Subject: LC to SC cords for our access cabinets

Hello,

We install fibre access cabinets indoors and need a ready-made simplex patch cord, LC/APC on one end and SC/APC on the other. We use 500,000 a year and want to pay about €2.50 each, ready to plug in.

Please use our stock 3.0 mm single-mode cable (0.9 mm buffered fibre, aramid yarn, jacket). We need at least 1.2 m from tip to tip, never bent below 30 mm radius. Cabinet doors leave 65 mm for each plug with its strain relief, ferrule tip included. The LC ports sit side by side at 6.25 mm centres.

The ports are fixed:
- LC, IEC 61754-20: body 4.47 mm square, nose bore 3.1, ferrule 1.249, catch face 8.6 behind the nose, mated ferrule tip 9.9 ahead of that face, contact force 5 to 6 N.
- SC, IEC 61754-4: body 8.95 x 7.35 mm, key 1.7 wide and 0.9 high, nose bore 4.8, ferrule 2.499, mated tip 7.0 ahead of the catch face, contact force 7.8 to 11.8 N.
- Both tips: polished at 8 degrees, sloping across the key, dome radius 5 to 12 mm, dome apex within 50 µm of the fibre with any turning play included.

Technicians swap cords live, one-handed and without tools, so plugging and unplugging should take no more than 20 N. A tug on the cable must not unplug anything: 40 N in the port. With the plug held by its body, the cable must stay in it at 70 N. We expect 500 matings, at -20 to +70 °C. The tips must reach the technician clean.

Could you send us a design?

Regards,
Cabinet purchasing

---

**Where the pull must go**

1. *The yarn carries the cable pull.* 70 N on the 0.125 mm glass alone would be 70 / 0.0123 mm² = 5.7 GPa, which breaks it. In both plugs the pull therefore runs from yarn to crimp, rear body and front body. The fibre only follows the ferrule.

2. *The ferrules float on springs.* A fixed ferrule would make the contact force depend on length errors. The LC spring (0.35 mm wire, 1.95 mean diameter, 9 active coils) has a rate of 70,000 x 0.35⁴ / (8 x 1.95³ x 9) = 2.0 N/mm. Mated, it is pressed 2.8 mm: 5.5 N. The SC spring (0.5 wire, 3.0 mean) gives 2.25 N/mm x 4.1 mm = 9.2 N. The rear bodies stop the hubs after 1.15 mm (LC) and 2.0 mm (SC), 0.8 and 1.1 mm before the springs go solid.

**Keeping two sloped tips face to face**

3. *Each ferrule sits in a hub with a square flange.* The 4.47 mm LC body, with walls of about 0.5 mm, leaves room for a flange 3.25 across its corners. A 2.4 mm square in that circle has flats 2.19 long, and 0.07 mm of play turns it 1.9°. That shifts the apex by 6 mm x sin 8° x sin 1.9° = 28 µm. A hexagon in the same circle has flats only 1.6 long. With play at its 0.12 limit it would turn about 4.5°, or 66 µm, so the square wins.

4. *A cone centres the hub at rest.* Once pushed back 0.5 mm, the hub floats about 0.1 mm each way toward latch or key before its corners touch the round bore, so that the port's sleeve can align the ferrule.

**The LC end: one arm bends, one post must not**

5. *The plug loads from behind.* The hub's flange cannot pass the 3.1 mm nose bore, so the plug splits into a housing and a rear body. Two barbs join them. The housing's rear slits let its sides spread.

6. *The latch is part of the housing, and a trigger covers its free end.* A bare latch would leave a tip 6.8 mm above the axis facing the cable, ready to snag when a cord is drawn back. The trigger's sloped underside slides on the latch's round tip and presses it down. The housing is PBT, for stiffness and stable outside sizes. The rear body is PA6, because the trigger's neck, about 0.5 mm thick, must bend far and return.

7. *The crimp post is a brass insert.* A rear body all in metal could not give a trigger that springs, and a nylon post would creep under the crimp. So the body is moulded round a turned post. The pull bears on its groove at (70 + 5.5) / 4.0 mm² = 19 MPa.

**The SC end: the cable must not move the release**

8. *A frame holds and a grip releases.* With both in one piece, nothing could move to lift the port's hooks. Here the cable pulls only on the PBT frame, whose ridges the port's hooks catch 0.7 mm deep. The PBT grip slides back 2.0 mm and its 28° ramps lift the hooks 0.3 mm clear of the ridges.

9. *The SC rear body is one zinc casting.* It needs no spring arm, so tube, barbs and crimp post can be one piece. A moulded body with a turned post, as on the LC, would add 500,000 inserts a year. The €2.50 aim decides this.

**One tail for both plugs**

10. *Both ends share the crimp sizes, sleeve and guard tube.* One sleeve die and one tube size serve a million ends a year. The nylon tube, 1.5 x 1.0 mm, leads epoxy and fibre past the spring.

11. *The sleeve is cold-extruded aluminium.* Turned from bar, its 3.4 bore in 4.2 would waste (3.4 / 4.2)² = 66% of the metal at the wide end. Cost decides this too.

12. *Slotted elastomer boots slip over the crimps.* The SC crimp ends 33.2 mm behind the tip, so the 65 mm limit leaves 31.8 mm for a flexible tail. The boot uses 23.5.

13. *Caps grip the ferrules, not the plug bodies.* A shoulder inside touches the ferrule's chamfer and keeps the polished face off the floor.

**Making 500,000 a year**

- LC housing, SC frame, SC grip: injection-moulded in two halves with two core slides. Gates on sliding faces are sunk 0.3 mm.
- LC rear body: moulded round the post, with the core pin sealing on its face.
- Hubs: brass, turned, flats milled, nickel-plated. Flats are held to ±0.01.
- Crimp post: brass, turned, knurled at both ends, plated.
- SC rear body: die-cast on one core slide, plated.
- Boots and LDPE caps: moulded on core pins.
- Springs: coiled stainless wire.
- Bought: cable and zirconia ferrules, chosen for wear over 500 matings. Guard tubes are cut from extruded nylon.

**From loose tips to a polished cord**

1. Press ferrules into hubs and glue in the guard tubes.
2. Put hub and spring into the LC housing and the SC frame, and snap in the rear bodies.
3. Thread boots and sleeves on the cable, then strip it.
4. Inject epoxy through the guard tube and feed in the fibre until its buffer meets the ferrule.
5. Spread the yarn over the post, crimp, cure, and push the boots home.
6. Cleave, polish at 8° and inspect.
7. Snap on the SC grip, measure the loss, and cap both tips.

**Check against the brief**

The model does not yet have the closer key faces with less play, the radius on the SC ridges, the wider LC barbs or the freer SC grip that are called for below. Each of them holds up its release.

| Target | Verdict |
|---|---|
| €2.50 | Not costed. The one-piece zinc body, shared tail parts and extruded sleeve serve it |
| 1.2 m | Met: 1.35 m tip to tip |
| 65 mm per plug | Met: LC 48.1, SC 56.7 |
| 6.25 mm pitch | Met: body 6.0 wide |
| Port sizes | Drawn to the given sizes; SC still to be gauged |
| Contact force | 5.5 and 9.2 N nominal. The LC band is narrow, so springs are to be load-tested |
| 8°, dome 5 to 12 mm | Drawn at 8° and 6 mm; inspected after polishing |
| Apex within 50 µm | Missed on the SC at the limits of size: estimated 53 µm. LC 47 µm, which leaves little for polishing. The moulded key faces of both plugs must be held closer, at some cost in gauging, and then given less play, as the nominal 0.07 mm alone shifts the LC apex 28 µm. Both are to be worked out with the polishing error and the play needed at -20 °C |
| 20 N, one hand, no tools | No tools needed: a trigger and a sliding grip release the plugs. Force to be tested; LC trigger estimated at 2 to 3.5 N, from the stiffness of acetal and plain nylon |
| 40 N in the port | Missed by estimate at the SC ridges: they carry 32 MPa, but with a corner peak of 56 against about 55 for PBT. That corner needs a radius, worked out to bring the peak below 45 and still let the port's hooks seat. LC latch estimated at 41 against the same 55. That yield is for room temperature, and PBT is weaker at +70 °C. Ridges, latch and lugs must be worked out again with the yield there, and enlarged if they pass it. Both plugs are to be tested |
| 70 N on the held plug | To be tested. LC barb faces carry about 40 MPa, close to damp nylon's yield, so the barbs and their windows must be made wider. Held by its grip, the SC plug hangs on the frame's lugs. At 1.8 mm wide they would carry about 60 MPa, past PBT's yield of about 55. Lugs and window ends are therefore 3.0 mm wide, the most that the grip's ridge channel lets through: 60 x 1.8 / 3.0 = 36 MPa. This stiffens the grip's snap |
| 500 matings | To be tested. The SC grip slides on a frame of its own plastic, which wears faster than acetal on nylon |
| -20 to +70 °C | To be tested. At the limits of size the LC hub keeps about 0.01 mm of play at -20 °C. A dry nylon SC frame could bind, and moisture taken up beforehand is lost again in a warm cabinet, so the frame is PBT. At the limits of size its hub has 0.07 - 0.043 - 0.01 = 0.017 mm of play. PBT shrinks about 0.00009 per degree more than brass, which over 3.6 mm and 43 degrees takes 0.014 and leaves 0.003. That is too little to rely on, and the closer key faces must add to it. They must also free the SC grip: at the limits of size its window ends are 0.043 + 0.043 - 0.07 = 0.016 mm narrower than the frame's lugs, and pinch them |
| 30 mm bend | Met in the coil, whose turns stay above 50 mm. To be tested at the boots. Their slots are 0.4 mm wide, and those cut from the same sides stand 8.0 mm apart. Even in a diagonal bend, where both sets fold, they close before the radius falls to 30 mm: 8.0 x 2.2 / (0.4 x 1.41) = 31 mm. At half that spacing they would close only at about 16 mm, and stiffness alone would have to hold the radius |
| Clean tips | Caps clear the polished faces by about 0.5 mm or more; their hold is to be tested |

Trade-offs accepted:
- Neither latch is rated for 70 N in its port.
- Pushing the LC home uses 0.85 of its 1.15 mm stroke, and almost all of it at the limits of size.
Still open:
- The LC trigger would lock at friction above 0.5. The friction between the two grades bought must be measured, new and worn, and the trigger's slope changed if it comes close.
- Over lugs 1.8 mm wide, the grip's one-time snap would strain it an estimated 3.7%, about PBT's yield. The 3.0 mm lugs raise that strain, which is still to be worked out, so the grip must be freed to spread, for instance by slits from its rear end, until the strain stays below yield, and then checked for set and cracks.
Not accepted for the plugs' hard mouldings: acetal and plain PA6, which are not V0 plastics. All four are V0 grades: PA6 for the LC rear body, PBT for the other three. Latch, trigger and snaps are still to be worked out with the stiffness and yield of the grades bought.

design.py (build123d, millimetres) builds the pieces and their assembly, and ends with product, the parts list, where each made piece names the folder of its shop programs. Its other words: bodies: what moves as one, the first standing still; joins: how the copies of a body hold; joints: a tree, each at 0 in the pose drawn; holds_by: the pair that keeps a setting, or hand, or load; stops: copies that meet at the end of a range; followers: pushed along until they touch; springs: their two ends; cables: drawn only; order: each copy with the way it comes from, and how far; show: about six seconds of the product at work; set: formed after fitting; beside: lies by the product; limbs: a latch, tab or flap that bends as part of its piece; yearly: how many are made in a year; spec: the ratings, loads, sizes and flows of such a product; tools: tool points with their payload; tolerances: datums, sizes and fits that matter, by piece.

FILE: design.py
"""In each plug z runs from the nose back toward the cable. The LC latch is on -x; the SC key is on +x, its windows on +-y."""
from math import atan, cos, degrees, pi, radians, sin, sqrt, tan

from build123d import *


DRAFT = 0.5
SLOPE = tan(radians(DRAFT))
PLAY, FIT, END_PLAY = 0.1, 0.2, 0.2  # beside a tab; in a sliding fit; past the click of a snap
KEY_PLAY, FLOAT, LEAD = 0.07, 0.15, 0.55  # across the keys of the angled tips; each side of a hub, toward latch or key; funnel of its pocket
FLAT_BAND, LC_KEY_BAND, SC_KEY_BAND = 0.01, 0.04, 0.043  # plus or minus, across the hubs' plated flats and across the moulded keying faces
MATED = 0.5  # how far the opposite ferrule pushes a hub back
GATE_W, GATE_DEPTH = 1.2, 0.3  # flat that sinks a gate's stub below a sliding face

# Cable and its coil
JACKET_D, BUFFER_D, GLASS_D = 3.0, 0.9, 0.125
PLUG_X, PLUG_Y = 74, 98
OUTER, INNER, LOW, HIGH = 74.5, 71.4, JACKET_D / 2, 4.6
COIL = [(0, OUTER, LOW), (60, OUTER, LOW), (105, INNER, LOW), (375, INNER, LOW), (420, INNER, HIGH), (495, INNER, HIGH),
        (540, OUTER, HIGH), (825, OUTER, HIGH), (855, OUTER, LOW), (900, OUTER, LOW)]  # degrees wound, radius, height

# Ferrule tips: domed, and tilted for angled physical contact; a funnel at the rear leads the fibre in
APC_ANGLE, DOME_R, FIBRE_BORE, FUNNEL_D = 8, 6, 0.126, 0.6

# Crimp and boot seat of both plugs, measured back from the boot's lip
NECK_D, RIB_D, POST_D, PASSAGE_D = 3.6, 4.3, 3.2, 1.8
RIB_START, RIB_LAND, POST_START, POST_END = 1.2, 0.3, 2.2, 6.2
SLEEVE_STEP, JACKET_START, SLEEVE_END, STRIPPED_END = 6.4, 7.2, 10.2, 12
WAIST_D, WAIST_START, WAIST_W = 2.7, 3.6, 1.5  # the groove that the yarn is crimped into
YARN, SLEEVE_WALL, EDGE, JACKET_GRIP_D = 0.1, 0.4, 0.15, 2.7
GUARD_D, GUARD_BORE, GUARD_L = 1.5, 1.0, 16.5  # nylon tube that leads epoxy and fibre past the spring
GUARD_SEAT_D = GUARD_D + 0.05
BOOT_TAIL_D = 4.2

# LC face to IEC 61754-20
LC_SIDE, LC_CORNER, LC_NOSE_D, LC_CATCH, LC_EARS_W = 4.47, 0.4, 3.1, 8.6, 4.3
LC_FERRULE_D, LC_FERRULE_L, LC_TIP = 1.249, 6.4, -1.8
# LC outside
LC_SEAM, LC_SHOULDER, LC_END, LC_BACK_W, LC_END_W, LC_SCALLOP_R = 10.8, 12.7, 18.5, 5.6, 6.0, 7
LC_WINDOW_W, LC_WINDOW_START, LC_WINDOW_END = 2.2, 7.2, 8.8  # the barb fills the window's rear end
LC_BACK_CORNER, LC_NOTCH_X, LC_NOTCH_W, LC_NOTCH_DEPTH = 0.9, 1, 0.5, 0.3
LATCH_W, TRIGGER_W = 2.3, 3.4
# Side outlines of the two arms, and of the ears that catch in the port: x, z, corner radius
# The trigger's neck is slender, so that it springs back, and its underside one slope that slides on the latch's round tip
LATCH = [(-2, 1.3), (-3.5, 1.3, 0.5), (-3.5, 2.6, 3), (-4.05, 6.6, 1.5), (-4.75, 7.7, 0.8), (-5.8, 11.9, 0.5), (-6.8, 12.2, 0.3), (-6.8, 12.9, 0.3),
         (-6, 13.2), (-5.3, 13.2), (-4.45, 11.6), (-3.7, LC_CATCH), (-2.85, 3.7, 4), (-2.65, 2.6, 0.3), (-LC_SIDE / 2, 2.6, 0.15), (-LC_SIDE / 2, 3), (-2, 3)]
EARS = [(-3.35, 6.7), (-3.5, 6.7), (-4.6, 7.9, 0.5), (-4.6, LC_CATCH), (-3.7, LC_CATCH)]
TRIGGER = [(-2.5, 17.2), (-3, 17.9, 0.3), (-5.4, 15.2, 1), (-5.4, 14.4, 0.8), (-7.35, 12.3, 0.15), (-7.85, 12.3, 0.2), (-7.85, 13.8, 2),
           (-6.9, 15.3, 1.5), (-5.8, 15.4, 0.6), (-3.15, LC_END), (-2.5, LC_END)]
LATCH_ROOT, TRIGGER_ROOT, LATCH_SWING, TRIGGER_SWING = (-3, 2.8), (-3.15, 18.1), 13, 17.3
LC_BOOT_TAPER, LC_BOOT_END, LC_SLOT_W, LC_SLOT_WEB, LC_SLOTS = 22, 46.3, 0.4, 2.4, (31.4, 35.4, 39.4, 43.4)  # spaced to close before the cable bends below 30 mm radius
# LC inside
LC_NOSE_DEPTH, LC_STROKE, LC_BORE_D, LC_BARB_H, LC_BARB_LAND = 3.0, 1.15, 3.45, 2.2, 0.7
LC_SLITS = ((-1, 1.8), (1, 2.4))  # side and width: the wide key butts on the narrow slit, so the trigger can only face the latch
LC_HUB_START, LC_HUB_D, LC_SEAT, LC_FLANGE_AF, LC_FLANGE_D, LC_FLANGE_END, LC_TAIL_D, LC_HUB_END = 3.1, 1.9, 3.45, 2.4, 3.25, 5.0, 2.2, 8.0
LC_HUB_SEAT_D, LC_GUARD_START = 1.235, 5.6
LC_SPRING = {"wire": 0.35, "outer": 2.3, "active_coils": 9, "free_length": 8.1, "fitted_length": 5.8}  # 5.5 N mated
LC_POCKET_D, LC_ANCHOR, LC_ANCHOR_W, LC_ANCHOR_D = 2.4, 15.2, 1.1, 2.8
LC_STOP = LC_FLANGE_END + LC_STROKE
LC_POST_START = LC_HUB_END + LC_SPRING["fitted_length"]
LC_SLIT_START, LC_RELIEF_END = 3.9, 6.7
LC_GATE = LC_SLIT_START - GATE_W / 2

SC_W, SC_H, KEY_W, KEY_H, SC_NOSE_D, SC_CATCH = 7.35, 8.95, 1.7, 0.9, 4.8, 5.5
SC_FERRULE_D, SC_FERRULE_L, SC_TIP = 2.499, 10.5, -2.0
RIDGE_H, NECK_H, CREST_H, HOOK_ROOM, RAMP_W, ENTRY_W = 6.7, 5.3, 7.3, 2.3, 5.4, 4.1
# SC outside
GRIP_L, GRIP_NOTCH, GRIP_CORNER, GRIP_STROKE, KEY_START, KEY_END = 25.9, 23.5, 0.6, 2.0, 6.2, 10.8
WINDOW_START, WINDOW_TAPER, WINDOW_KEY, WINDOW_END, WINDOW_W, WINDOW_END_W = 2.4, 5.3, 8.5, 9.1, 3.2, 3.0  # its end is as wide as the ridge channel lets a lug through
VALLEY_W = 3.6  # the window stays wide under the hooks, so that its edges keep a land
# The adapter's hooks ride up from the lip over the crest, drop into the valley behind the frame's ridge, and are lifted out by the ramp: height, z
LIP, CREST, VALLEY, HOOK_ROOM_END = 3.3, CREST_H / 2, NECK_H / 2, SC_CATCH + HOOK_ROOM
ENTRY = [(VALLEY - 0.5, 0), (LIP, 0), (CREST, 0.8), (CREST, WINDOW_START), (VALLEY - 0.5, WINDOW_START)]
RAMP = [(4.6, 0), (LIP - 0.3, 0), (CREST, WINDOW_START), (CREST, SC_CATCH - GRIP_STROKE + PLAY), (VALLEY, SC_CATCH), (VALLEY, HOOK_ROOM_END), (4.6, HOOK_ROOM_END)]
GRIP_RIB_START, GRIP_RIB_PITCH, GRIP_RIBS, GRIP_RIB_W, GRIP_RIB_H, PANEL_START = 14.2, 1.1, 6, 0.7, 0.2, 20.9
SC_BOOT_D = 5.9
SC_BOOT_START, SC_BOOT_SHOULDER, SC_BOOT_TAPER, SC_BOOT_END, SC_BOOT_TURN = 21, 24.5, 27.5, 54.7, 65
SC_SLOT_W, SC_SLOT_START, SC_SLOT_PITCH, SC_SLOT_ROWS = 0.4, 28.2, 4.0, 7
# SC inside
FRAME_W, FRAME_H, FRAME_L, FRAME_NOSE_D, RIDGE_W, CHANNEL_H, LUG_H = 5.35, 6.6, 19.5, 5.8, 2.8, 7.3, 8.0
FRAME_CHAMFERS = (0.7, 1.2)  # unequal, so that the grip's key goes on one way to the ferrule's slope
SC_NOSE_DEPTH, SC_STROKE, NOSE_SLIT_W = 5.4, 2.0, 2.6
SC_SEAT, SC_HUB_D, SC_FLANGE_AF, SC_FLANGE_D, SC_FLANGE_END, SC_TAIL_D, SC_HUB_END, SC_HUB_SEAT_D = 6.0, 3.2, 3.6, 4.6, 9.2, 2.3, 13.2, 2.48
SC_SPRING = {"wire": 0.5, "outer": 3.5, "active_coils": 9, "free_length": 12.2, "fitted_length": 8.6}  # 9.2 N mated
SC_TUBE_D, SC_POCKET_D, SC_COLLAR_D, SC_SLIT_W, SERRATIONS = 4.9, 3.6, 5.5, 2.6, (2.8, 3.2, 5.5)
BARB_D, BARB_START, BARB_END, BARB_WINDOW_W, GRIP_STEP = 5.9, 16, 17.4, 3.2, 8.5
SC_GUARD_START = SC_TIP + SC_FERRULE_L
SC_GATE = SC_NOSE_DEPTH + GATE_W / 2
SC_STOP = SC_FLANGE_END + SC_STROKE
SC_POCKET_END = SC_FLANGE_END + SC_SPRING["fitted_length"]

# Dust caps
CAP_L, CAP_X, LC_CAP_Y, SC_CAP_Y = 7.7, 67.5, 109, 111.5
CAP_GRIP, CAP_BAND, CAP_POCKET = 0.05, 2, 0.8  # a band grips the ferrule, and a shoulder keeps its polished face off the floor
LC_CAP = {"head_d": 3.6, "head_l": 3.6, "stem_d": 3.0, "bore": (LC_FERRULE_D, 1.0, 5.2)}  # bore: ferrule, pocket, depth
SC_CAP = {"head_d": 4.4, "head_l": 2.4, "stem_d": 4.0, "bore": (SC_FERRULE_D, 1.9, 5.5)}

BACK, FRONT = (0, -1, 0), (0, 1, 0)
LC = Pos(-PLUG_X, PLUG_Y, LC_END_W / 2) * Rot(90, 0, 0)
SC = Pos(PLUG_X, PLUG_Y, SC_H / 2 + GRIP_RIB_H) * Rot(90, 0, 0)


def outline(points, plane=Plane.XZ):
    """A closed outline; a third number rounds that corner."""
    with BuildSketch(plane) as sketch:
        Polygon(*[point[:2] for point in points], align=None)
        for u, v, radius in (point for point in points if len(point) == 3):
            fillet(sketch.vertices().sort_by_distance((u, v, 0))[0], radius)
    return sketch.sketch


def section(steps):
    """Half section of a round piece, from (diameter, z) pairs."""
    return outline([(d / 2, z) for d, z in steps])


def round_solid(steps):
    """A solid of revolution under (diameter, z) pairs."""
    with BuildPart() as solid:
        revolve(section([(0, steps[0][1]), *steps, (0, steps[-1][1])]), Axis.Z)
    return solid.part


def tube(outer, bore, length):
    with BuildPart() as piece:
        with BuildSketch():
            Circle(outer / 2)
            Circle(bore / 2, mode=Mode.SUBTRACT)
        extrude(amount=length)
    return piece.part


def spot(plug, z, x=0):
    """A point of a plug, in the product's frame."""
    return tuple(round(v, 3) for v in (plug * Pos(x, 0, z)).position)


def gauged(band, faces, *features):
    """Tolerances across pairs of faces about the plug's axis: a point on one face of each pair; its opposite is the datum."""
    faces = [[round(v, 3) for v in at] for at in faces]
    return {"datums": [[-x, -y, z] for x, y, z in faces], "features": [*features, *({"at": at, "place": band} for at in faces)]}


def crimp_post(lip):
    """Neck and rib for the boot's lip, then the post with its groove."""
    steps = [(NECK_D, RIB_START), (RIB_D, RIB_START), (RIB_D, RIB_START + RIB_LAND), (POST_D, POST_START),
             (POST_D, WAIST_START), (WAIST_D, WAIST_START), (WAIST_D, WAIST_START + WAIST_W), (POST_D, WAIST_START + WAIST_W),
             (POST_D, POST_END - EDGE), (POST_D - 2 * EDGE, POST_END)]
    return [(d, lip + z) for d, z in steps]


def crimped(over):
    """The line of the crimp through the post's groove, this far over the post."""
    flank, end = 0.4, WAIST_START + WAIST_W
    return [(d + 2 * over, z) for d, z in ((POST_D, WAIST_START), (WAIST_D, WAIST_START + flank), (WAIST_D, end - flank), (POST_D, end))]


def jacket_grip():
    """The line of the crimp over the jacket, with a bell mouth at its tail."""
    flank = 0.6
    return [(JACKET_D, JACKET_START), (JACKET_GRIP_D, JACKET_START + flank), (JACKET_GRIP_D, SLEEVE_END - flank), (JACKET_D, SLEEVE_END)]


def ferrule(d, length, tip, cone, key_side):
    """The tip slopes across the key, so that two plugs with their keys on the same side meet face to face."""
    with BuildPart() as piece:
        revolve(section([(FIBRE_BORE, tip - 0.2), (d / 2, tip - 0.2), (d, tip + cone), (d, tip + length - 0.1),
                         (d - 0.2, tip + length), (FUNNEL_D, tip + length), (FIBRE_BORE, tip + length - 0.5)]), Axis.Z)
        with Locations(Pos(0, 0, tip) * Rot(key_side * APC_ANGLE, 0, 0) * Pos(0, 0, DOME_R)):
            Sphere(DOME_R, rotation=(90, 0, 0), mode=Mode.INTERSECT)
    return piece.part


def fibre_end(tip, buffer_start, buffer_end):
    """Glass and buffer, potted in epoxy from the ferrule back into the guard tube; the buffer slides in the jacket as the ferrule floats."""
    return round_solid([(GLASS_D, tip), (GLASS_D, buffer_start), (BUFFER_D, buffer_start), (BUFFER_D, buffer_end)])


def hub_pocket(floor, hole_d, seat, af, bore, step):
    """A cone centres the hub at rest; flats on +-y, parallel up to where it is mated, key it while it floats along x; a funnel turns it into line."""
    def cone(d):
        return d, seat[1] + (d - seat[0]) / 2

    land = cone(bore)[1]
    draft = 2 * SLOPE * (step - LEAD - land - MATED)
    with BuildPart() as pocket:
        for z, more in ((floor, 0), (land + MATED, 0), (step - LEAD, draft), (step, bore - af)):
            with BuildSketch(Plane.XY.offset(z)):
                Rectangle(af + 2 * FLOAT + more, af + KEY_PLAY + more)
        loft(ruled=True)
        add(round_solid([(hole_d, floor), cone(hole_d), cone(bore), (bore + 2 * SLOPE * (step - land), step)]), mode=Mode.INTERSECT)
    return pocket.part


def gate_flat(x, z):
    return Pos(x, 0, z) * Box(2 * GATE_DEPTH, SC_H, GATE_W, mode=Mode.PRIVATE)


def slit(width, start, end, radius=0.3):
    """A drafted slit's outline, seen along x."""
    mouth = width / 2 + SLOPE * abs(end - start)
    return outline([(-width / 2, start, radius), (width / 2, start, radius), (mouth, end), (-mouth, end)], Plane.YZ)


def boot_core(start, lip, end):
    """The room in a boot: lip, crimp sleeve, cable, with a lead-in at each end."""
    sleeve_tail = JACKET_D + 2 * SLEEVE_WALL + PLAY
    return round_solid([(RIB_D, start), (NECK_D, lip + 0.5), (NECK_D, lip + RIB_START), (RIB_D + PLAY, lip + RIB_START), (RIB_D, lip + POST_END),
                        (sleeve_tail + PLAY, lip + JACKET_START), (sleeve_tail, lip + SLEEVE_END + 0.3),
                        (JACKET_D + 0.5, lip + SLEEVE_END + 1.5), (JACKET_D + EDGE, end - 0.3), (JACKET_D + 0.5, end)])


def boot_slots(rows, width, web):
    """Pairs of slots, each row a quarter turn from the last; web(z) is what stands between a pair."""
    with BuildPart() as slots:
        for i, z in enumerate(rows):
            with BuildSketch(Plane.XY.offset(z)):
                with PolarLocations(web(z) / 2, 2, start_angle=90 * i):
                    Rectangle(3, 8, align=(Align.MIN, Align.CENTER))
            extrude(amount=width / 2, both=True)
    return slots.part


def cap(head_d, head_l, stem_d, bore):
    with BuildPart() as piece:
        Cylinder(head_d / 2, head_l, align=(Align.CENTER, Align.CENTER, Align.MIN))
        with BuildSketch(Plane.XY.offset(head_l)):
            Circle(stem_d / 2)
        extrude(amount=CAP_L - head_l, taper=DRAFT)
        fillet(piece.edges().group_by(Axis.Z)[0], 0.4)
        add(cap_core(*bore), mode=Mode.SUBTRACT)
    return piece.part


def cap_core(ferrule_d, pocket_d, depth):
    floor, grip, clear = CAP_L - depth, ferrule_d - CAP_GRIP, ferrule_d + CAP_GRIP
    shoulder = floor + CAP_POCKET
    return round_solid([(pocket_d, floor), (pocket_d, shoulder), (grip, shoulder), (grip, shoulder + CAP_BAND),
                        (clear, shoulder + CAP_BAND + 0.3), (clear + CAP_GRIP, CAP_L - 0.3), (clear + 0.25, CAP_L)])


def coil():
    """Places and headings along the two and a half turns of cable between the boots."""
    points = [spot(LC, LC_BOOT_END + 1), (-PLUG_X, 20, LOW)]
    for (a0, r0, h0), (a1, r1, h1) in zip(COIL, COIL[1:]):
        for a in range(a0, a1, 15):
            t = (1 - cos(pi * (a - a0) / (a1 - a0))) / 2
            r = r0 + t * (r1 - r0)
            points.append((-r * cos(radians(a)), -r * sin(radians(a)), h0 + t * (h1 - h0)))
    points += [(OUTER, 0, LOW), (PLUG_X, 18, LOW), spot(SC, SC_BOOT_END + 1)]
    ways = [BACK, *(tuple((Vector(b) - Vector(a)).normalized()) for a, b in zip(points, points[2:])), FRONT]
    return [["cord", point, way] for point, way in zip(points, ways)]


def make_cable_end():
    """The jacket's stripped end, with its aramid yarn spread over the crimp post."""
    cuff, bore = POST_D + 2 * YARN, BUFFER_D + PLAY
    with BuildPart() as end:
        revolve(section([(POST_D, POST_START + 0.4), (cuff, POST_START + 0.4), *crimped(YARN), (cuff, SLEEVE_STEP), *jacket_grip(),
                         (JACKET_D, STRIPPED_END), (bore, STRIPPED_END), (bore, JACKET_START), (POST_D, POST_END), *crimped(0)[::-1]]), Axis.Z)
    return end.part


def make_guard_tube():
    return tube(GUARD_D, GUARD_BORE, GUARD_L)


def make_crimp_sleeve():
    """As crimped: the wide end locks the yarn in the post's groove, the narrow end grips the jacket."""
    bore = [(POST_D + 2 * YARN, POST_START), *crimped(YARN), (POST_D + 2 * YARN, SLEEVE_STEP), *jacket_grip()]
    with BuildPart() as sleeve:
        revolve(section(bore + [(d + 2 * SLEEVE_WALL, z) for d, z in bore[::-1]]), Axis.Z)
    return sleeve.part


def make_lc_ferrule():
    return ferrule(LC_FERRULE_D, LC_FERRULE_L, LC_TIP, 0.35, -1)


def make_lc_fibre_end():
    return fibre_end(LC_TIP, LC_TIP + LC_FERRULE_L, LC_END + SLEEVE_END - LC_STROKE)


LC_HUB = [(LC_HUB_D, LC_HUB_START), (LC_HUB_D, LC_SEAT), (LC_FLANGE_D, LC_SEAT + (LC_FLANGE_D - LC_HUB_D) / 2), (LC_FLANGE_D, LC_FLANGE_END),
          (LC_TAIL_D, LC_FLANGE_END), (LC_TAIL_D, LC_HUB_END)]


def make_lc_hub():
    """Its square flange keys the ferrule's slope to the latch; the buffer runs through it up to the ferrule."""
    floor = LC_TIP + LC_FERRULE_L
    with BuildPart() as hub:
        add(round_solid(LC_HUB))
        Box(LC_FLANGE_AF, LC_FLANGE_AF, 2 * LC_HUB_END, mode=Mode.INTERSECT)
        add(round_solid([(LC_HUB_SEAT_D + PLAY, LC_HUB_START), (LC_HUB_SEAT_D, LC_HUB_START + PLAY / 2), (LC_HUB_SEAT_D, floor), (GUARD_BORE, floor),
                         (GUARD_BORE, LC_GUARD_START), (GUARD_SEAT_D, LC_GUARD_START), (GUARD_SEAT_D, LC_HUB_END)]), mode=Mode.SUBTRACT)
    return hub.part


def make_lc_spring():
    return tube(LC_SPRING["outer"], LC_SPRING["outer"] - 2 * LC_SPRING["wire"], LC_SPRING["fitted_length"])

def lc_housing_cores():
    """The nose bore; and the hub's pocket, the rear bore and the slits that let the sides spread over the barbs."""
    nose = round_solid([(LC_NOSE_D + 2 * EDGE, 0), (LC_NOSE_D, EDGE), (LC_NOSE_D, LC_NOSE_DEPTH)])
    step = LC_STOP - END_PLAY
    with BuildPart() as rear:
        add(hub_pocket(LC_NOSE_DEPTH, LC_HUB_D + 2 * FLOAT, LC_HUB[1], LC_FLANGE_AF, LC_BORE_D - 0.05, step))
        add(round_solid([(LC_BORE_D, step), (LC_BORE_D + 2 * SLOPE * (LC_SEAM - step), LC_SEAM)]))
        for side, width in LC_SLITS:
            extrude(slit(width, LC_SLIT_START, LC_SEAM), LC_SIDE / 2, dir=(side, 0, 0))
    return nose, rear.part


def make_lc_housing():
    with BuildPart() as housing:
        with BuildSketch():
            RectangleRounded(LC_SIDE, LC_SIDE, LC_CORNER)
        extrude(amount=LC_SEAM)
        chamfer(housing.edges().group_by(Axis.Z)[0], 0.2)
        extrude(outline(LATCH), LATCH_W / 2, both=True)
        extrude(outline(EARS), LC_EARS_W / 2, both=True)
        with Locations((0, 0, (LC_WINDOW_START + LC_WINDOW_END) / 2)):
            Box(LC_WINDOW_W, 2 * LC_SIDE, LC_WINDOW_END - LC_WINDOW_START, mode=Mode.SUBTRACT)
        add([*lc_housing_cores(), gate_flat(LC_SIDE / 2, LC_GATE)], mode=Mode.SUBTRACT)
    return housing.part


def lc_scallop():
    """The hollow in the rear body's end, which the boot's end fills."""
    centre = LC_END + sqrt(LC_SCALLOP_R ** 2 - (LC_END_W / 2) ** 2)
    with BuildPart() as scallop:
        with BuildSketch(Plane.XZ):
            with Locations((0, centre)):
                Circle(LC_SCALLOP_R)
        extrude(amount=LC_END_W, both=True)
    return scallop.part


LC_POST = [(NECK_D, LC_POST_START), (NECK_D, LC_ANCHOR), (LC_ANCHOR_D, LC_ANCHOR), (LC_ANCHOR_D, LC_ANCHOR + LC_ANCHOR_W),
           (NECK_D, LC_ANCHOR + LC_ANCHOR_W), *crimp_post(LC_END)]

def make_lc_crimp_post():
    """Knurled at both ends: under the yarn, and where it is moulded in, against turning. The spring seats on its face."""
    with BuildPart() as post:
        revolve(section([(PASSAGE_D, LC_POST_START), *LC_POST, (PASSAGE_D, LC_END + POST_END)]), Axis.Z)
    return post.part


def lc_rear_body_core():
    """The room for the hub's flange between the keys, and the spring's pocket."""
    with BuildPart() as core:
        with BuildSketch(Plane.XY.offset(LC_STOP)):
            Rectangle(LC_FLANGE_AF + 2 * FLOAT, LC_FLANGE_AF + 2 * FLOAT)
        extrude(amount=LC_SLIT_START + END_PLAY - LC_STOP)
        add(round_solid([(LC_POCKET_D + 2 * SLOPE * (LC_POST_START - LC_STOP), LC_STOP), (LC_POCKET_D, LC_POST_START)]))
    return core.part


def make_lc_rear_body():
    face, barb_w = LC_SEAM + END_PLAY, LC_WINDOW_W - 2 * PLAY
    with BuildPart() as body:
        add(round_solid([(LC_BORE_D - 0.3, LC_STOP), (LC_BORE_D - 0.05, LC_STOP + 0.3), (LC_BORE_D - 0.05, face)]))
        for z, side in ((face, LC_SIDE), (LC_SHOULDER, LC_SIDE), (LC_SHOULDER + 0.4, LC_BACK_W), (LC_END - 1.2, LC_END_W), (LC_END, LC_END_W)):
            with BuildSketch(Plane.XY.offset(z)):
                RectangleRounded(side, side, LC_CORNER if side == LC_SIDE else LC_BACK_CORNER)
        loft(ruled=True)
        extrude(outline(TRIGGER), TRIGGER_W / 2, both=True)
        add(lc_scallop(), mode=Mode.SUBTRACT)
        with BuildPart():  # the two barbs
            inside = LC_BORE_D - 0.3
            revolve(section([(inside, LC_WINDOW_START), (2 * LC_BARB_H, LC_WINDOW_END - LC_BARB_LAND), (2 * LC_BARB_H, LC_WINDOW_END), (inside, LC_WINDOW_END)]), Axis.Z)
            Box(barb_w, LC_SIDE, 2 * LC_END, mode=Mode.INTERSECT)
        for side, width in LC_SLITS:  # keys that fill the housing's slits
            extrude(slit(width - PLAY, LC_SLIT_START + END_PLAY, face, EDGE), LC_SIDE / 2, dir=(side, 0, 0))
        with Locations((0, 0, LC_STOP)):  # opens the stem's thin walls ahead of the barbs
            Box(barb_w - 2 * PLAY, LC_SIDE, 2 * (LC_RELIEF_END - LC_STOP), mode=Mode.SUBTRACT)
        with Locations(*[(LC_NOTCH_X, side * LC_SIDE / 2, face) for side in (1, -1)]):  # notches for a duplex clip
            Box(LC_NOTCH_W, 2 * LC_NOTCH_DEPTH, LC_SHOULDER - face - PLAY, align=(Align.CENTER, Align.CENTER, Align.MIN), mode=Mode.SUBTRACT)
        add([lc_rear_body_core(), round_solid(LC_POST)], mode=Mode.SUBTRACT)
    return body.part


def make_lc_boot():
    with BuildPart() as boot:
        add(round_solid([(LC_END_W - PLAY, LC_END - 1), (LC_END_W - PLAY, LC_BOOT_TAPER), (BOOT_TAIL_D, LC_BOOT_END)]))
        with Locations((0, 0, LC_END)):
            crown = Box(2 * LC_END_W, 2 * LC_END_W, 2, align=(Align.CENTER, Align.CENTER, Align.MAX), mode=Mode.PRIVATE)
        add(crown - lc_scallop(), mode=Mode.SUBTRACT)
        add([boot_core(LC_END - 1, LC_END, LC_BOOT_END), boot_slots(LC_SLOTS, LC_SLOT_W, lambda z: LC_SLOT_WEB)], mode=Mode.SUBTRACT)
    return boot.part


def make_lc_cap():
    return cap(**LC_CAP)


def make_sc_ferrule():
    return ferrule(SC_FERRULE_D, SC_FERRULE_L, SC_TIP, 0.7, 1)


def make_sc_fibre_end():
    return fibre_end(SC_TIP, SC_TIP + SC_FERRULE_L, SC_BOOT_START + SLEEVE_END - SC_STROKE)


SC_HUB = [(SC_HUB_D, SC_SEAT), (SC_FLANGE_D, SC_SEAT + (SC_FLANGE_D - SC_HUB_D) / 2), (SC_FLANGE_D, SC_FLANGE_END),
          (SC_TAIL_D, SC_FLANGE_END), (SC_TAIL_D, SC_HUB_END)]


def make_sc_hub():
    """Its square flange keys the ferrule's slope to the frame; guard tube and buffer run through it up to the ferrule."""
    with BuildPart() as hub:
        add(round_solid(SC_HUB))
        Box(SC_FLANGE_AF, SC_FLANGE_AF, 2 * SC_HUB_END, mode=Mode.INTERSECT)
        add(round_solid([(SC_HUB_SEAT_D + PLAY, SC_SEAT), (SC_HUB_SEAT_D, SC_SEAT + PLAY / 2), (SC_HUB_SEAT_D, SC_GUARD_START),
                         (GUARD_SEAT_D, SC_GUARD_START), (GUARD_SEAT_D, SC_HUB_END)]), mode=Mode.SUBTRACT)
    return hub.part


def make_sc_spring():
    return tube(SC_SPRING["outer"], SC_SPRING["outer"] - 2 * SC_SPRING["wire"], SC_SPRING["fitted_length"])


def frame_sections(z, play=0):
    """The frame's round nose, and its eight-sided rear."""
    with BuildSketch(Plane.XY.offset(z)) as nose:
        Circle((FRAME_NOSE_D + play) / 2)
        Rectangle(FRAME_W + play, FRAME_H + play, mode=Mode.INTERSECT)
    with BuildSketch(Plane.XY.offset(z)) as rear:
        Rectangle(FRAME_W + play, FRAME_H + play)
        for side, size in zip((0, -1), FRAME_CHAMFERS):
            chamfer(rear.vertices().group_by(Axis.X)[side], size)
    return nose.sketch, rear.sketch


def sc_frame_cores():
    """The nose bore, open at its narrow sides; and the hub's pocket, the rear bore and the slits that free the arms."""
    with BuildPart() as nose:
        add(round_solid([(SC_NOSE_D, 0), (SC_NOSE_D, SC_NOSE_DEPTH - 0.2), (SC_NOSE_D - 0.4, SC_NOSE_DEPTH)]))
        extrude(slit(NOSE_SLIT_W, SC_NOSE_DEPTH, 0), FRAME_W / 2, both=True)
    with BuildPart() as rear:
        bore, step = SC_TUBE_D + PLAY / 2, SC_STOP - END_PLAY
        add(hub_pocket(SC_NOSE_DEPTH, SC_FERRULE_D + 2 * FIT, SC_HUB[0], SC_FLANGE_AF, SC_FLANGE_D + FIT, step))
        add(round_solid([(bore, step), (bore + 2 * SLOPE * (FRAME_L - step), FRAME_L)]))
        extrude(slit(SC_SLIT_W, step, FRAME_L), FRAME_W / 2, both=True)
    return nose.part, rear.part


def make_sc_frame():
    crest, foot, ridge_start, shoulder = RIDGE_H / 2, SC_NOSE_D / 2, WINDOW_START + GRIP_STROKE, GRIP_STEP + GRIP_STROKE
    ridge = [(foot, ridge_start), (crest - EDGE, ridge_start), (crest, ridge_start + 0.4), (crest, SC_CATCH), (foot, SC_CATCH)]
    lug = [(foot, HOOK_ROOM_END), (crest, HOOK_ROOM_END), (LUG_H / 2, WINDOW_END - 0.4), (LUG_H / 2, WINDOW_END), (foot, WINDOW_END)]
    nose, rear = frame_sections(shoulder)
    with BuildPart() as frame:
        extrude(nose, -shoulder)
        extrude(rear, FRAME_L - shoulder)
        chamfer(frame.edges().group_by(Axis.Z)[0], PLAY)
        with Locations(*[(0, side * (VALLEY + 0.5), SC_CATCH + HOOK_ROOM / 2) for side in (1, -1)]):  # the neck that the adapter's hooks close on
            Box(FRAME_W, 1, HOOK_ROOM, mode=Mode.SUBTRACT)
        extrude(outline(ridge, Plane.YZ), RIDGE_W / 2, both=True)  # the hooks catch behind it
        extrude(outline(lug, Plane.YZ), (WINDOW_END_W - KEY_PLAY) / 2, both=True)  # the grip pushes on it, and its window's end keys it
        mirror(about=Plane.XZ)
        with Locations((0, 0, BARB_END)):
            Box(BARB_WINDOW_W, 2 * FRAME_H, BARB_END - BARB_START + END_PLAY, align=(Align.CENTER, Align.CENTER, Align.MAX), mode=Mode.SUBTRACT)
        add([*sc_frame_cores(), gate_flat(FRAME_W / 2, SC_GATE)], mode=Mode.SUBTRACT)
    return frame.part


def sc_rear_body_core():
    """The spring's pocket and the passage behind it."""
    end = SC_BOOT_START + POST_END
    return round_solid([(SC_POCKET_D + 2 * SLOPE * (SC_POCKET_END - SC_STOP), SC_STOP), (SC_POCKET_D, SC_POCKET_END),
                        (PASSAGE_D + PLAY, SC_POCKET_END), (PASSAGE_D + PLAY - 2 * SLOPE * (end - SC_POCKET_END), end)])


def make_sc_rear_body():
    collar = FRAME_L + END_PLAY
    with BuildPart() as body:
        add(round_solid([(SC_TUBE_D - FIT, SC_STOP), (SC_TUBE_D, SC_STOP + 0.3), (SC_TUBE_D + 2 * SLOPE * (collar - SC_STOP), collar),
                         (SC_COLLAR_D, collar), (SC_COLLAR_D, SC_BOOT_START), (NECK_D, SC_BOOT_START), *crimp_post(SC_BOOT_START)]))
        with BuildPart():  # the two barbs
            add(round_solid([(SC_TUBE_D, BARB_START), (BARB_D, BARB_END - 0.3), (BARB_D, BARB_END)]))
            Box(BARB_WINDOW_W - 2 * PLAY, FRAME_H, 2 * FRAME_L, mode=Mode.INTERSECT)
        extrude(slit(SC_SLIT_W - PLAY, SC_STOP + 0.3, collar), FRAME_W / 2 - PLAY, both=True)  # keys that lie in the frame's slits
        for z in (SC_BOOT_START + place for place in SERRATIONS):  # they bite the yarn
            revolve(section([(POST_D, z - EDGE), (POST_D - 2 * EDGE, z), (POST_D, z + EDGE)]), Axis.Z, mode=Mode.SUBTRACT)
        add(sc_rear_body_core(), mode=Mode.SUBTRACT)
    return body.part


def sc_grip_cores():
    """The rooms before and behind the step; the rear one has channels for the ridges and room for the boot."""
    nose, body = frame_sections(GRIP_STEP, FIT)
    with BuildPart() as front:
        extrude(nose, -GRIP_STEP, taper=-DRAFT)
    with BuildPart() as rear:
        extrude(body, GRIP_L - GRIP_STEP, taper=-DRAFT)
        with BuildSketch(Plane.XY.offset(WINDOW_TAPER)):
            Rectangle(RIDGE_W + FIT, CHANNEL_H)
        extrude(amount=GRIP_L - WINDOW_TAPER, taper=-DRAFT)
        reach = SC_BOOT_SHOULDER - GRIP_STROKE
        add(round_solid([(FRAME_W, reach - 1), (SC_BOOT_D + PLAY, reach), (SC_BOOT_D + PLAY + 2 * SLOPE * (GRIP_L - reach), GRIP_L)]))
    return front.part - rear.part, rear.part


def make_sc_grip():
    x, y = SC_W / 2, SC_H / 2
    lean = x - SLOPE * y
    window = [(WINDOW_W / 2, WINDOW_START), (VALLEY_W / 2, WINDOW_TAPER), (VALLEY_W / 2, HOOK_ROOM_END),
              (WINDOW_END_W / 2, WINDOW_KEY), (WINDOW_END_W / 2, WINDOW_END)]
    with BuildPart() as grip:
        with BuildSketch() as plan:
            Polygon((x, 0), (lean, y), (-lean, y), (-x, 0), align=None)
            fillet(plan.vertices().group_by(Axis.Y)[-1], GRIP_CORNER)
        extrude(amount=GRIP_L)
        chamfer(grip.edges().group_by(Axis.Z)[0].filter_by(lambda edge: edge.center().Y > PLAY), EDGE)
        with Locations((x - 0.2, 0, KEY_START)):
            Box(KEY_H + 0.2, KEY_W / 2, KEY_END - KEY_START, align=Align.MIN)
        extrude(outline(window + [(-u, z) for u, z in window[::-1]]), SC_H, both=True, mode=Mode.SUBTRACT)
        extrude(outline(RAMP, Plane.YZ), RAMP_W / 2, both=True, mode=Mode.SUBTRACT)
        extrude(outline(ENTRY, Plane.YZ), ENTRY_W / 2, both=True)  # the bar that draws the plug out by its ridge
        with Locations(*[(0, y, GRIP_RIB_START + i * GRIP_RIB_PITCH) for i in range(GRIP_RIBS)]):
            Box(RAMP_W, 2 * GRIP_RIB_H, GRIP_RIB_W)
        with Locations((0, y, (PANEL_START + GRIP_NOTCH) / 2)):
            Box(RAMP_W, 2 * GRIP_RIB_H, GRIP_NOTCH - PANEL_START)
        with Locations((0, 0, GRIP_L)):
            Box(SC_COLLAR_D + 2 * PLAY, 2 * SC_H, 2 * (GRIP_L - GRIP_NOTCH), mode=Mode.SUBTRACT)
        mirror(about=Plane.XZ)
        add(sc_grip_cores(), mode=Mode.SUBTRACT)
    return grip.part


def make_sc_boot():
    rows = [SC_SLOT_START + i * SC_SLOT_PITCH for i in range(SC_SLOT_ROWS)]
    taper = (SC_BOOT_D - BOOT_TAIL_D) / (SC_BOOT_END - SC_BOOT_TAPER)
    with BuildPart() as boot:
        add(round_solid([(SC_COLLAR_D, SC_BOOT_START), (SC_COLLAR_D, SC_BOOT_SHOULDER), (SC_BOOT_D, SC_BOOT_SHOULDER + 0.3),
                         (SC_BOOT_D, SC_BOOT_TAPER), (BOOT_TAIL_D, SC_BOOT_END)]))
        add(boot_core(SC_BOOT_START, SC_BOOT_START, SC_BOOT_END), mode=Mode.SUBTRACT)
        add(boot_slots(rows, SC_SLOT_W, lambda z: (SC_BOOT_D - taper * (z - SC_BOOT_TAPER)) / 2), mode=Mode.SUBTRACT)
    return boot.part


def make_sc_cap():
    return cap(**SC_CAP)


if __name__ == "__main__":
    cable_end, guard_tube, crimp_sleeve = make_cable_end(), make_guard_tube(), make_crimp_sleeve()
    cap_lean = degrees(atan((SC_CAP["head_d"] - SC_CAP["stem_d"]) / 2 / (CAP_L - SC_CAP["head_l"]))) + DRAFT
    assembly = Compound(children=[
        LC * Pos(0, 0, LC_END) * cable_end,  # Cable end-1
        SC * Pos(0, 0, SC_BOOT_START) * cable_end,  # Cable end-2
        LC * make_lc_housing(),  # LC housing-1
        LC * make_lc_rear_body(),  # LC rear body-1
        LC * make_lc_crimp_post(),  # LC crimp post-1
        LC * make_lc_hub(),  # LC hub-1
        LC * make_lc_ferrule(),  # LC ferrule-1
        LC * make_lc_fibre_end(),  # LC fibre end-1
        LC * Pos(0, 0, LC_GUARD_START) * guard_tube,  # Guard tube-1
        LC * Pos(0, 0, LC_HUB_END) * make_lc_spring(),  # LC spring-1
        LC * Pos(0, 0, LC_END) * crimp_sleeve,  # Crimp sleeve-1
        LC * make_lc_boot(),  # LC boot-1
        Pos(-CAP_X, LC_CAP_Y, LC_CAP["head_d"] / 2) * Rot(90, 0, 0) * make_lc_cap(),  # LC cap-1
        SC * make_sc_grip(),  # SC grip-1
        SC * make_sc_frame(),  # SC frame-1
        SC * make_sc_rear_body(),  # SC rear body-1
        SC * make_sc_hub(),  # SC hub-1
        SC * make_sc_ferrule(),  # SC ferrule-1
        SC * make_sc_fibre_end(),  # SC fibre end-1
        SC * Pos(0, 0, SC_GUARD_START) * guard_tube,  # Guard tube-2
        SC * Pos(0, 0, SC_FLANGE_END) * make_sc_spring(),  # SC spring-1
        SC * Pos(0, 0, SC_BOOT_START) * crimp_sleeve,  # Crimp sleeve-2
        SC * Rot(0, 0, SC_BOOT_TURN) * make_sc_boot(),  # SC boot-1
        Pos(CAP_X, SC_CAP_Y - SC_CAP["head_l"], SC_CAP["head_d"] / 2) * Rot(90 + cap_lean, 0, 0) * Pos(0, 0, -SC_CAP["head_l"]) * make_sc_cap(),  # SC cap-1
    ])

GREEN, WHITE, YELLOW = "#76bc64 plastic", "#ecebe8 plastic", "#f7bd0c plastic"
product = {
    "name": "Simplex LC/APC to SC/APC fibre patch cord",
    "yearly": 500000,
    "pieces": {
        # One cable and one unbroken fibre run from tip to tip; only their ends are pieces, each of one material
        "Cable end": {"bought": "stripped end of the simplex OS2 9/125 cable, 3.0 mm LSZH jacket over aramid yarn", "material": "TPE", "finish": YELLOW, "grams": 0.05},
        "LC fibre end": {"bought": "the cable's own buffered fibre, stripped for an LC ferrule", "material": "glass", "finish": WHITE, "grams": 0.01},
        "SC fibre end": {"bought": "the cable's own buffered fibre, stripped for an SC ferrule", "material": "glass", "finish": WHITE, "grams": 0.01},
        # The tips are drawn finished; the maker polishes them with the fibre in, before the SC grip goes on
        "LC ferrule": {"bought": "zirconia ferrule 1.249 +-0.0005 x 6.4, bore 126 um, APC", "material": "ceramic", "finish": "white ceramic", "grams": 0.05},
        "SC ferrule": {"bought": "zirconia ferrule 2.499 +-0.0005 x 10.5, bore 126 um, APC", "material": "ceramic", "finish": "white ceramic", "grams": 0.3},
        "LC housing": {"folder": "lc_housing", "material": "PBT V0", "finish": GREEN},
        "LC rear body": {"folder": "lc_rear_body", "material": "PA6 V0", "finish": GREEN},
        "LC crimp post": {"folder": "lc_crimp_post", "material": "brass C360", "finish": "nickel"},
        "LC hub": {"folder": "lc_hub", "material": "brass C360", "finish": "nickel"},
        "LC spring": {"folder": "lc_spring", "material": "stainless steel 304", "finish": "stainless steel"},
        "LC boot": {"folder": "lc_boot", "material": "TPE", "finish": WHITE},
        "LC cap": {"folder": "lc_cap", "material": "LDPE", "finish": WHITE},
        "SC grip": {"folder": "sc_grip", "material": "PBT V0", "finish": GREEN},
        "SC frame": {"folder": "sc_frame", "material": "PBT V0", "finish": WHITE},
        "SC rear body": {"folder": "sc_rear_body", "material": "zinc", "finish": "nickel"},
        "SC hub": {"folder": "sc_hub", "material": "brass C360", "finish": "nickel"},
        "SC spring": {"folder": "sc_spring", "material": "stainless steel 304", "finish": "stainless steel"},
        "SC boot": {"folder": "sc_boot", "material": "TPE", "finish": GREEN},
        "SC cap": {"folder": "sc_cap", "material": "LDPE", "finish": WHITE},
        "Guard tube": {"folder": "guard_tube", "material": "PA6", "finish": WHITE},
        "Crimp sleeve": {"folder": "crimp_sleeve", "material": "aluminium 3003-H14", "finish": "aluminium", "set": True},
    },
    "bodies": {
        "cord": ["Cable end-1", "Cable end-2"],
        "lc ferrule": ["LC hub-1", "LC ferrule-1", "LC fibre end-1", "Guard tube-1"],
        "sc ferrule": ["SC hub-1", "SC ferrule-1", "SC fibre end-1", "Guard tube-2"],
        "sc grip": ["SC grip-1"],
    },

    "joins": [
        ["LC ferrule-1", "LC hub-1", "press"], ["Guard tube-1", "LC hub-1", "glue"], ["LC fibre end-1", "LC ferrule-1", "glue"], ["LC fibre end-1", "LC hub-1", "glue"],
        ["LC fibre end-1", "Guard tube-1", "glue"],
        ["LC rear body-1", "LC crimp post-1", "overmould"], ["LC housing-1", "LC rear body-1", "snap"], ["LC boot-1", "LC crimp post-1", "snap"],
        ["Crimp sleeve-1", "Cable end-1", "crimp"], ["Cable end-1", "LC crimp post-1", "crimp"],
        ["SC ferrule-1", "SC hub-1", "press"], ["Guard tube-2", "SC hub-1", "glue"], ["SC fibre end-1", "SC ferrule-1", "glue"], ["SC fibre end-1", "Guard tube-2", "glue"],
        ["SC frame-1", "SC rear body-1", "snap"], ["SC boot-1", "SC rear body-1", "snap"],
        ["Crimp sleeve-2", "Cable end-2", "crimp"], ["Cable end-2", "SC rear body-1", "crimp"],
        ["SC grip-1", "SC frame-1", "snap"],
    ],
    "joints": [
        {"name": "lc_float", "type": "slide", "on": "cord", "moves": "lc ferrule", "at": spot(LC, LC_SEAT), "axis": BACK, "range": [0, LC_STROKE]},
        {"name": "sc_float", "type": "slide", "on": "cord", "moves": "sc ferrule", "at": spot(SC, SC_SEAT), "axis": BACK, "range": [0, SC_STROKE]},
        {"name": "sc_release", "type": "slide", "on": "cord", "moves": "sc grip", "at": spot(SC, WINDOW_END), "axis": BACK, "range": [0, GRIP_STROKE], "holds_by": "hand"},
    ],
    "limbs": [
        {"name": "latch", "of": "LC housing-1", "box": [[-8, -3, LATCH_ROOT[1]], [-2.3, 3, 14]], "at": spot(LC, LATCH_ROOT[1], LATCH_ROOT[0]), "axis": [0, 0, 1], "range": [0, LATCH_SWING]},
        {"name": "trigger", "of": "LC rear body-1", "box": [[-9, -3, 12], [TRIGGER_ROOT[0], 3, 19]], "at": spot(LC, TRIGGER_ROOT[1], TRIGGER_ROOT[0]), "axis": [0, 0, -1], "range": [0, TRIGGER_SWING]},
    ],
    "followers": [{"joint": "latch", "between": ["latch", "trigger"], "toward": -1}],
    "stops": [
        {"joint": "lc_float", "at": 0, "between": ["LC hub-1", "LC housing-1"]},
        {"joint": "lc_float", "at": LC_STROKE, "between": ["LC hub-1", "LC rear body-1"]},
        {"joint": "sc_float", "at": 0, "between": ["SC hub-1", "SC frame-1"]},
        {"joint": "sc_float", "at": SC_STROKE, "between": ["SC hub-1", "SC rear body-1"]},
        {"joint": "latch", "at": LATCH_SWING, "between": ["latch", "LC rear body-1"]},
        {"joint": "sc_release", "at": 0, "between": ["SC grip-1", "SC frame-1"]},
        {"joint": "sc_release", "at": GRIP_STROKE, "between": ["SC grip-1", "SC frame-1"]},
    ],
    "springs": [
        {"copy": "LC spring-1", "from": ["lc ferrule", spot(LC, LC_HUB_END)], "to": ["cord", spot(LC, LC_POST_START)]},
        {"copy": "SC spring-1", "from": ["sc ferrule", spot(SC, SC_FLANGE_END)], "to": ["cord", spot(SC, SC_POCKET_END)]},
    ],
    "cables": [
        {"d": JACKET_D, "finish": YELLOW, "through": [["cord", spot(LC, LC_END + STRIPPED_END), BACK], *coil(), ["cord", spot(SC, SC_BOOT_START + STRIPPED_END), FRONT]]},
    ],
    "order": [  # each plug is snapped together first; epoxy and fibre then go in from behind, through the guard tube
        {"put": ["LC housing-1", "SC frame-1"]},
        {"group": "lc tip", "steps": [{"put": ["LC hub-1"]}, {"put": ["LC ferrule-1"], "from": FRONT, "travel": 5}, {"put": ["Guard tube-1"], "from": BACK, "travel": 5}]},
        {"put": ["@lc tip"], "from": BACK, "travel": 20},
        {"group": "sc tip", "steps": [{"put": ["SC hub-1"]}, {"put": ["SC ferrule-1"], "from": FRONT, "travel": 5}, {"put": ["Guard tube-2"], "from": BACK, "travel": 10}]},
        {"put": ["@sc tip"], "from": BACK, "travel": 25},
        {"put": ["LC spring-1", "SC spring-1"], "from": BACK, "travel": 20},
        {"group": "lc back", "steps": [{"put": ["LC crimp post-1"]}, {"put": ["LC rear body-1"], "from": FRONT, "travel": 15}]},
        {"put": ["@lc back"], "from": BACK, "travel": 20},
        {"put": ["SC rear body-1"], "from": BACK, "travel": 20},
        {"put": ["LC fibre end-1", "SC fibre end-1"], "from": BACK, "travel": 35},
        {"put": ["Cable end-1", "Cable end-2"], "from": BACK, "travel": 10},
        {"put": ["Crimp sleeve-1", "Crimp sleeve-2"], "from": BACK, "travel": 15},  # sleeves and boots were threaded on the cable first
        {"put": ["LC boot-1", "SC boot-1"], "from": BACK, "travel": 20},
        {"put": ["SC grip-1"], "from": FRONT, "travel": 30},
        {"put": ["LC cap-1", "SC cap-1"], "from": [0, 0, 1], "travel": 10},
    ],
    "show": [
        {"move": {"lc_float": LC_STROKE, "sc_float": SC_STROKE}, "seconds": 1.2},
        {"move": {"trigger": TRIGGER_SWING, "sc_release": GRIP_STROKE}, "seconds": 1.8},
        {"move": {"lc_float": 0, "sc_float": 0}, "seconds": 1.2},
        {"move": {"trigger": 0, "sc_release": 0}, "seconds": 1.8},
    ],
    "tolerances": {  # the faces that key the ferrules are gauged across, each from its opposite
        "LC hub": {"general": "ISO 2768-fH", **gauged(FLAT_BAND, [(0, LC_FLANGE_AF / 2, LC_SEAT + 1), (LC_FLANGE_AF / 2, 0, LC_SEAT + 1)],
                                                      {"at": [LC_HUB_SEAT_D / 2, 0, LC_SEAT], "size": [0, 0.008]})},
        "SC hub": {"general": "ISO 2768-fH", **gauged(FLAT_BAND, [(0, SC_FLANGE_AF / 2, SC_SEAT + 1), (SC_FLANGE_AF / 2, 0, SC_SEAT + 1)],
                                                      {"at": [SC_HUB_SEAT_D / 2, 0, SC_SEAT + 1], "size": "H7"})},
        "LC housing": gauged(LC_KEY_BAND, [(0, (LC_FLANGE_AF + KEY_PLAY) / 2, LC_SEAT + 1)]),
        "SC frame": gauged(SC_KEY_BAND, [(0, (SC_FLANGE_AF + KEY_PLAY) / 2, SC_SEAT + 1), ((WINDOW_END_W - KEY_PLAY) / 2, CREST, WINDOW_KEY)]),
        "SC grip": gauged(SC_KEY_BAND, [(WINDOW_END_W / 2, LUG_H / 2, (WINDOW_KEY + WINDOW_END) / 2)]),
    },
    "beside": ["LC cap-1", "SC cap-1"],
    "spec": {
        "mates": [["LC housing-1", "LC plug"], ["SC grip-1", "SC plug IEC 61754-4"]],
        "swap": {"pull": BACK, "grip": "LC rear body-1", "release": "trigger", "tools": False},  # the SC end is pulled by its grip
        "grams": 5.5,  # plugs and caps alone; the 1.35 m of cable adds 12
        "celsius": [-20, 70],
        "work": [{"drive": "trigger", "by": "finger", "out": "latch", "travel": LATCH_SWING}],
        "loads": [{"on": "LC crimp post-1", "newtons": 70, "way": BACK}, {"on": "SC rear body-1", "newtons": 70, "way": BACK}],
    },
}
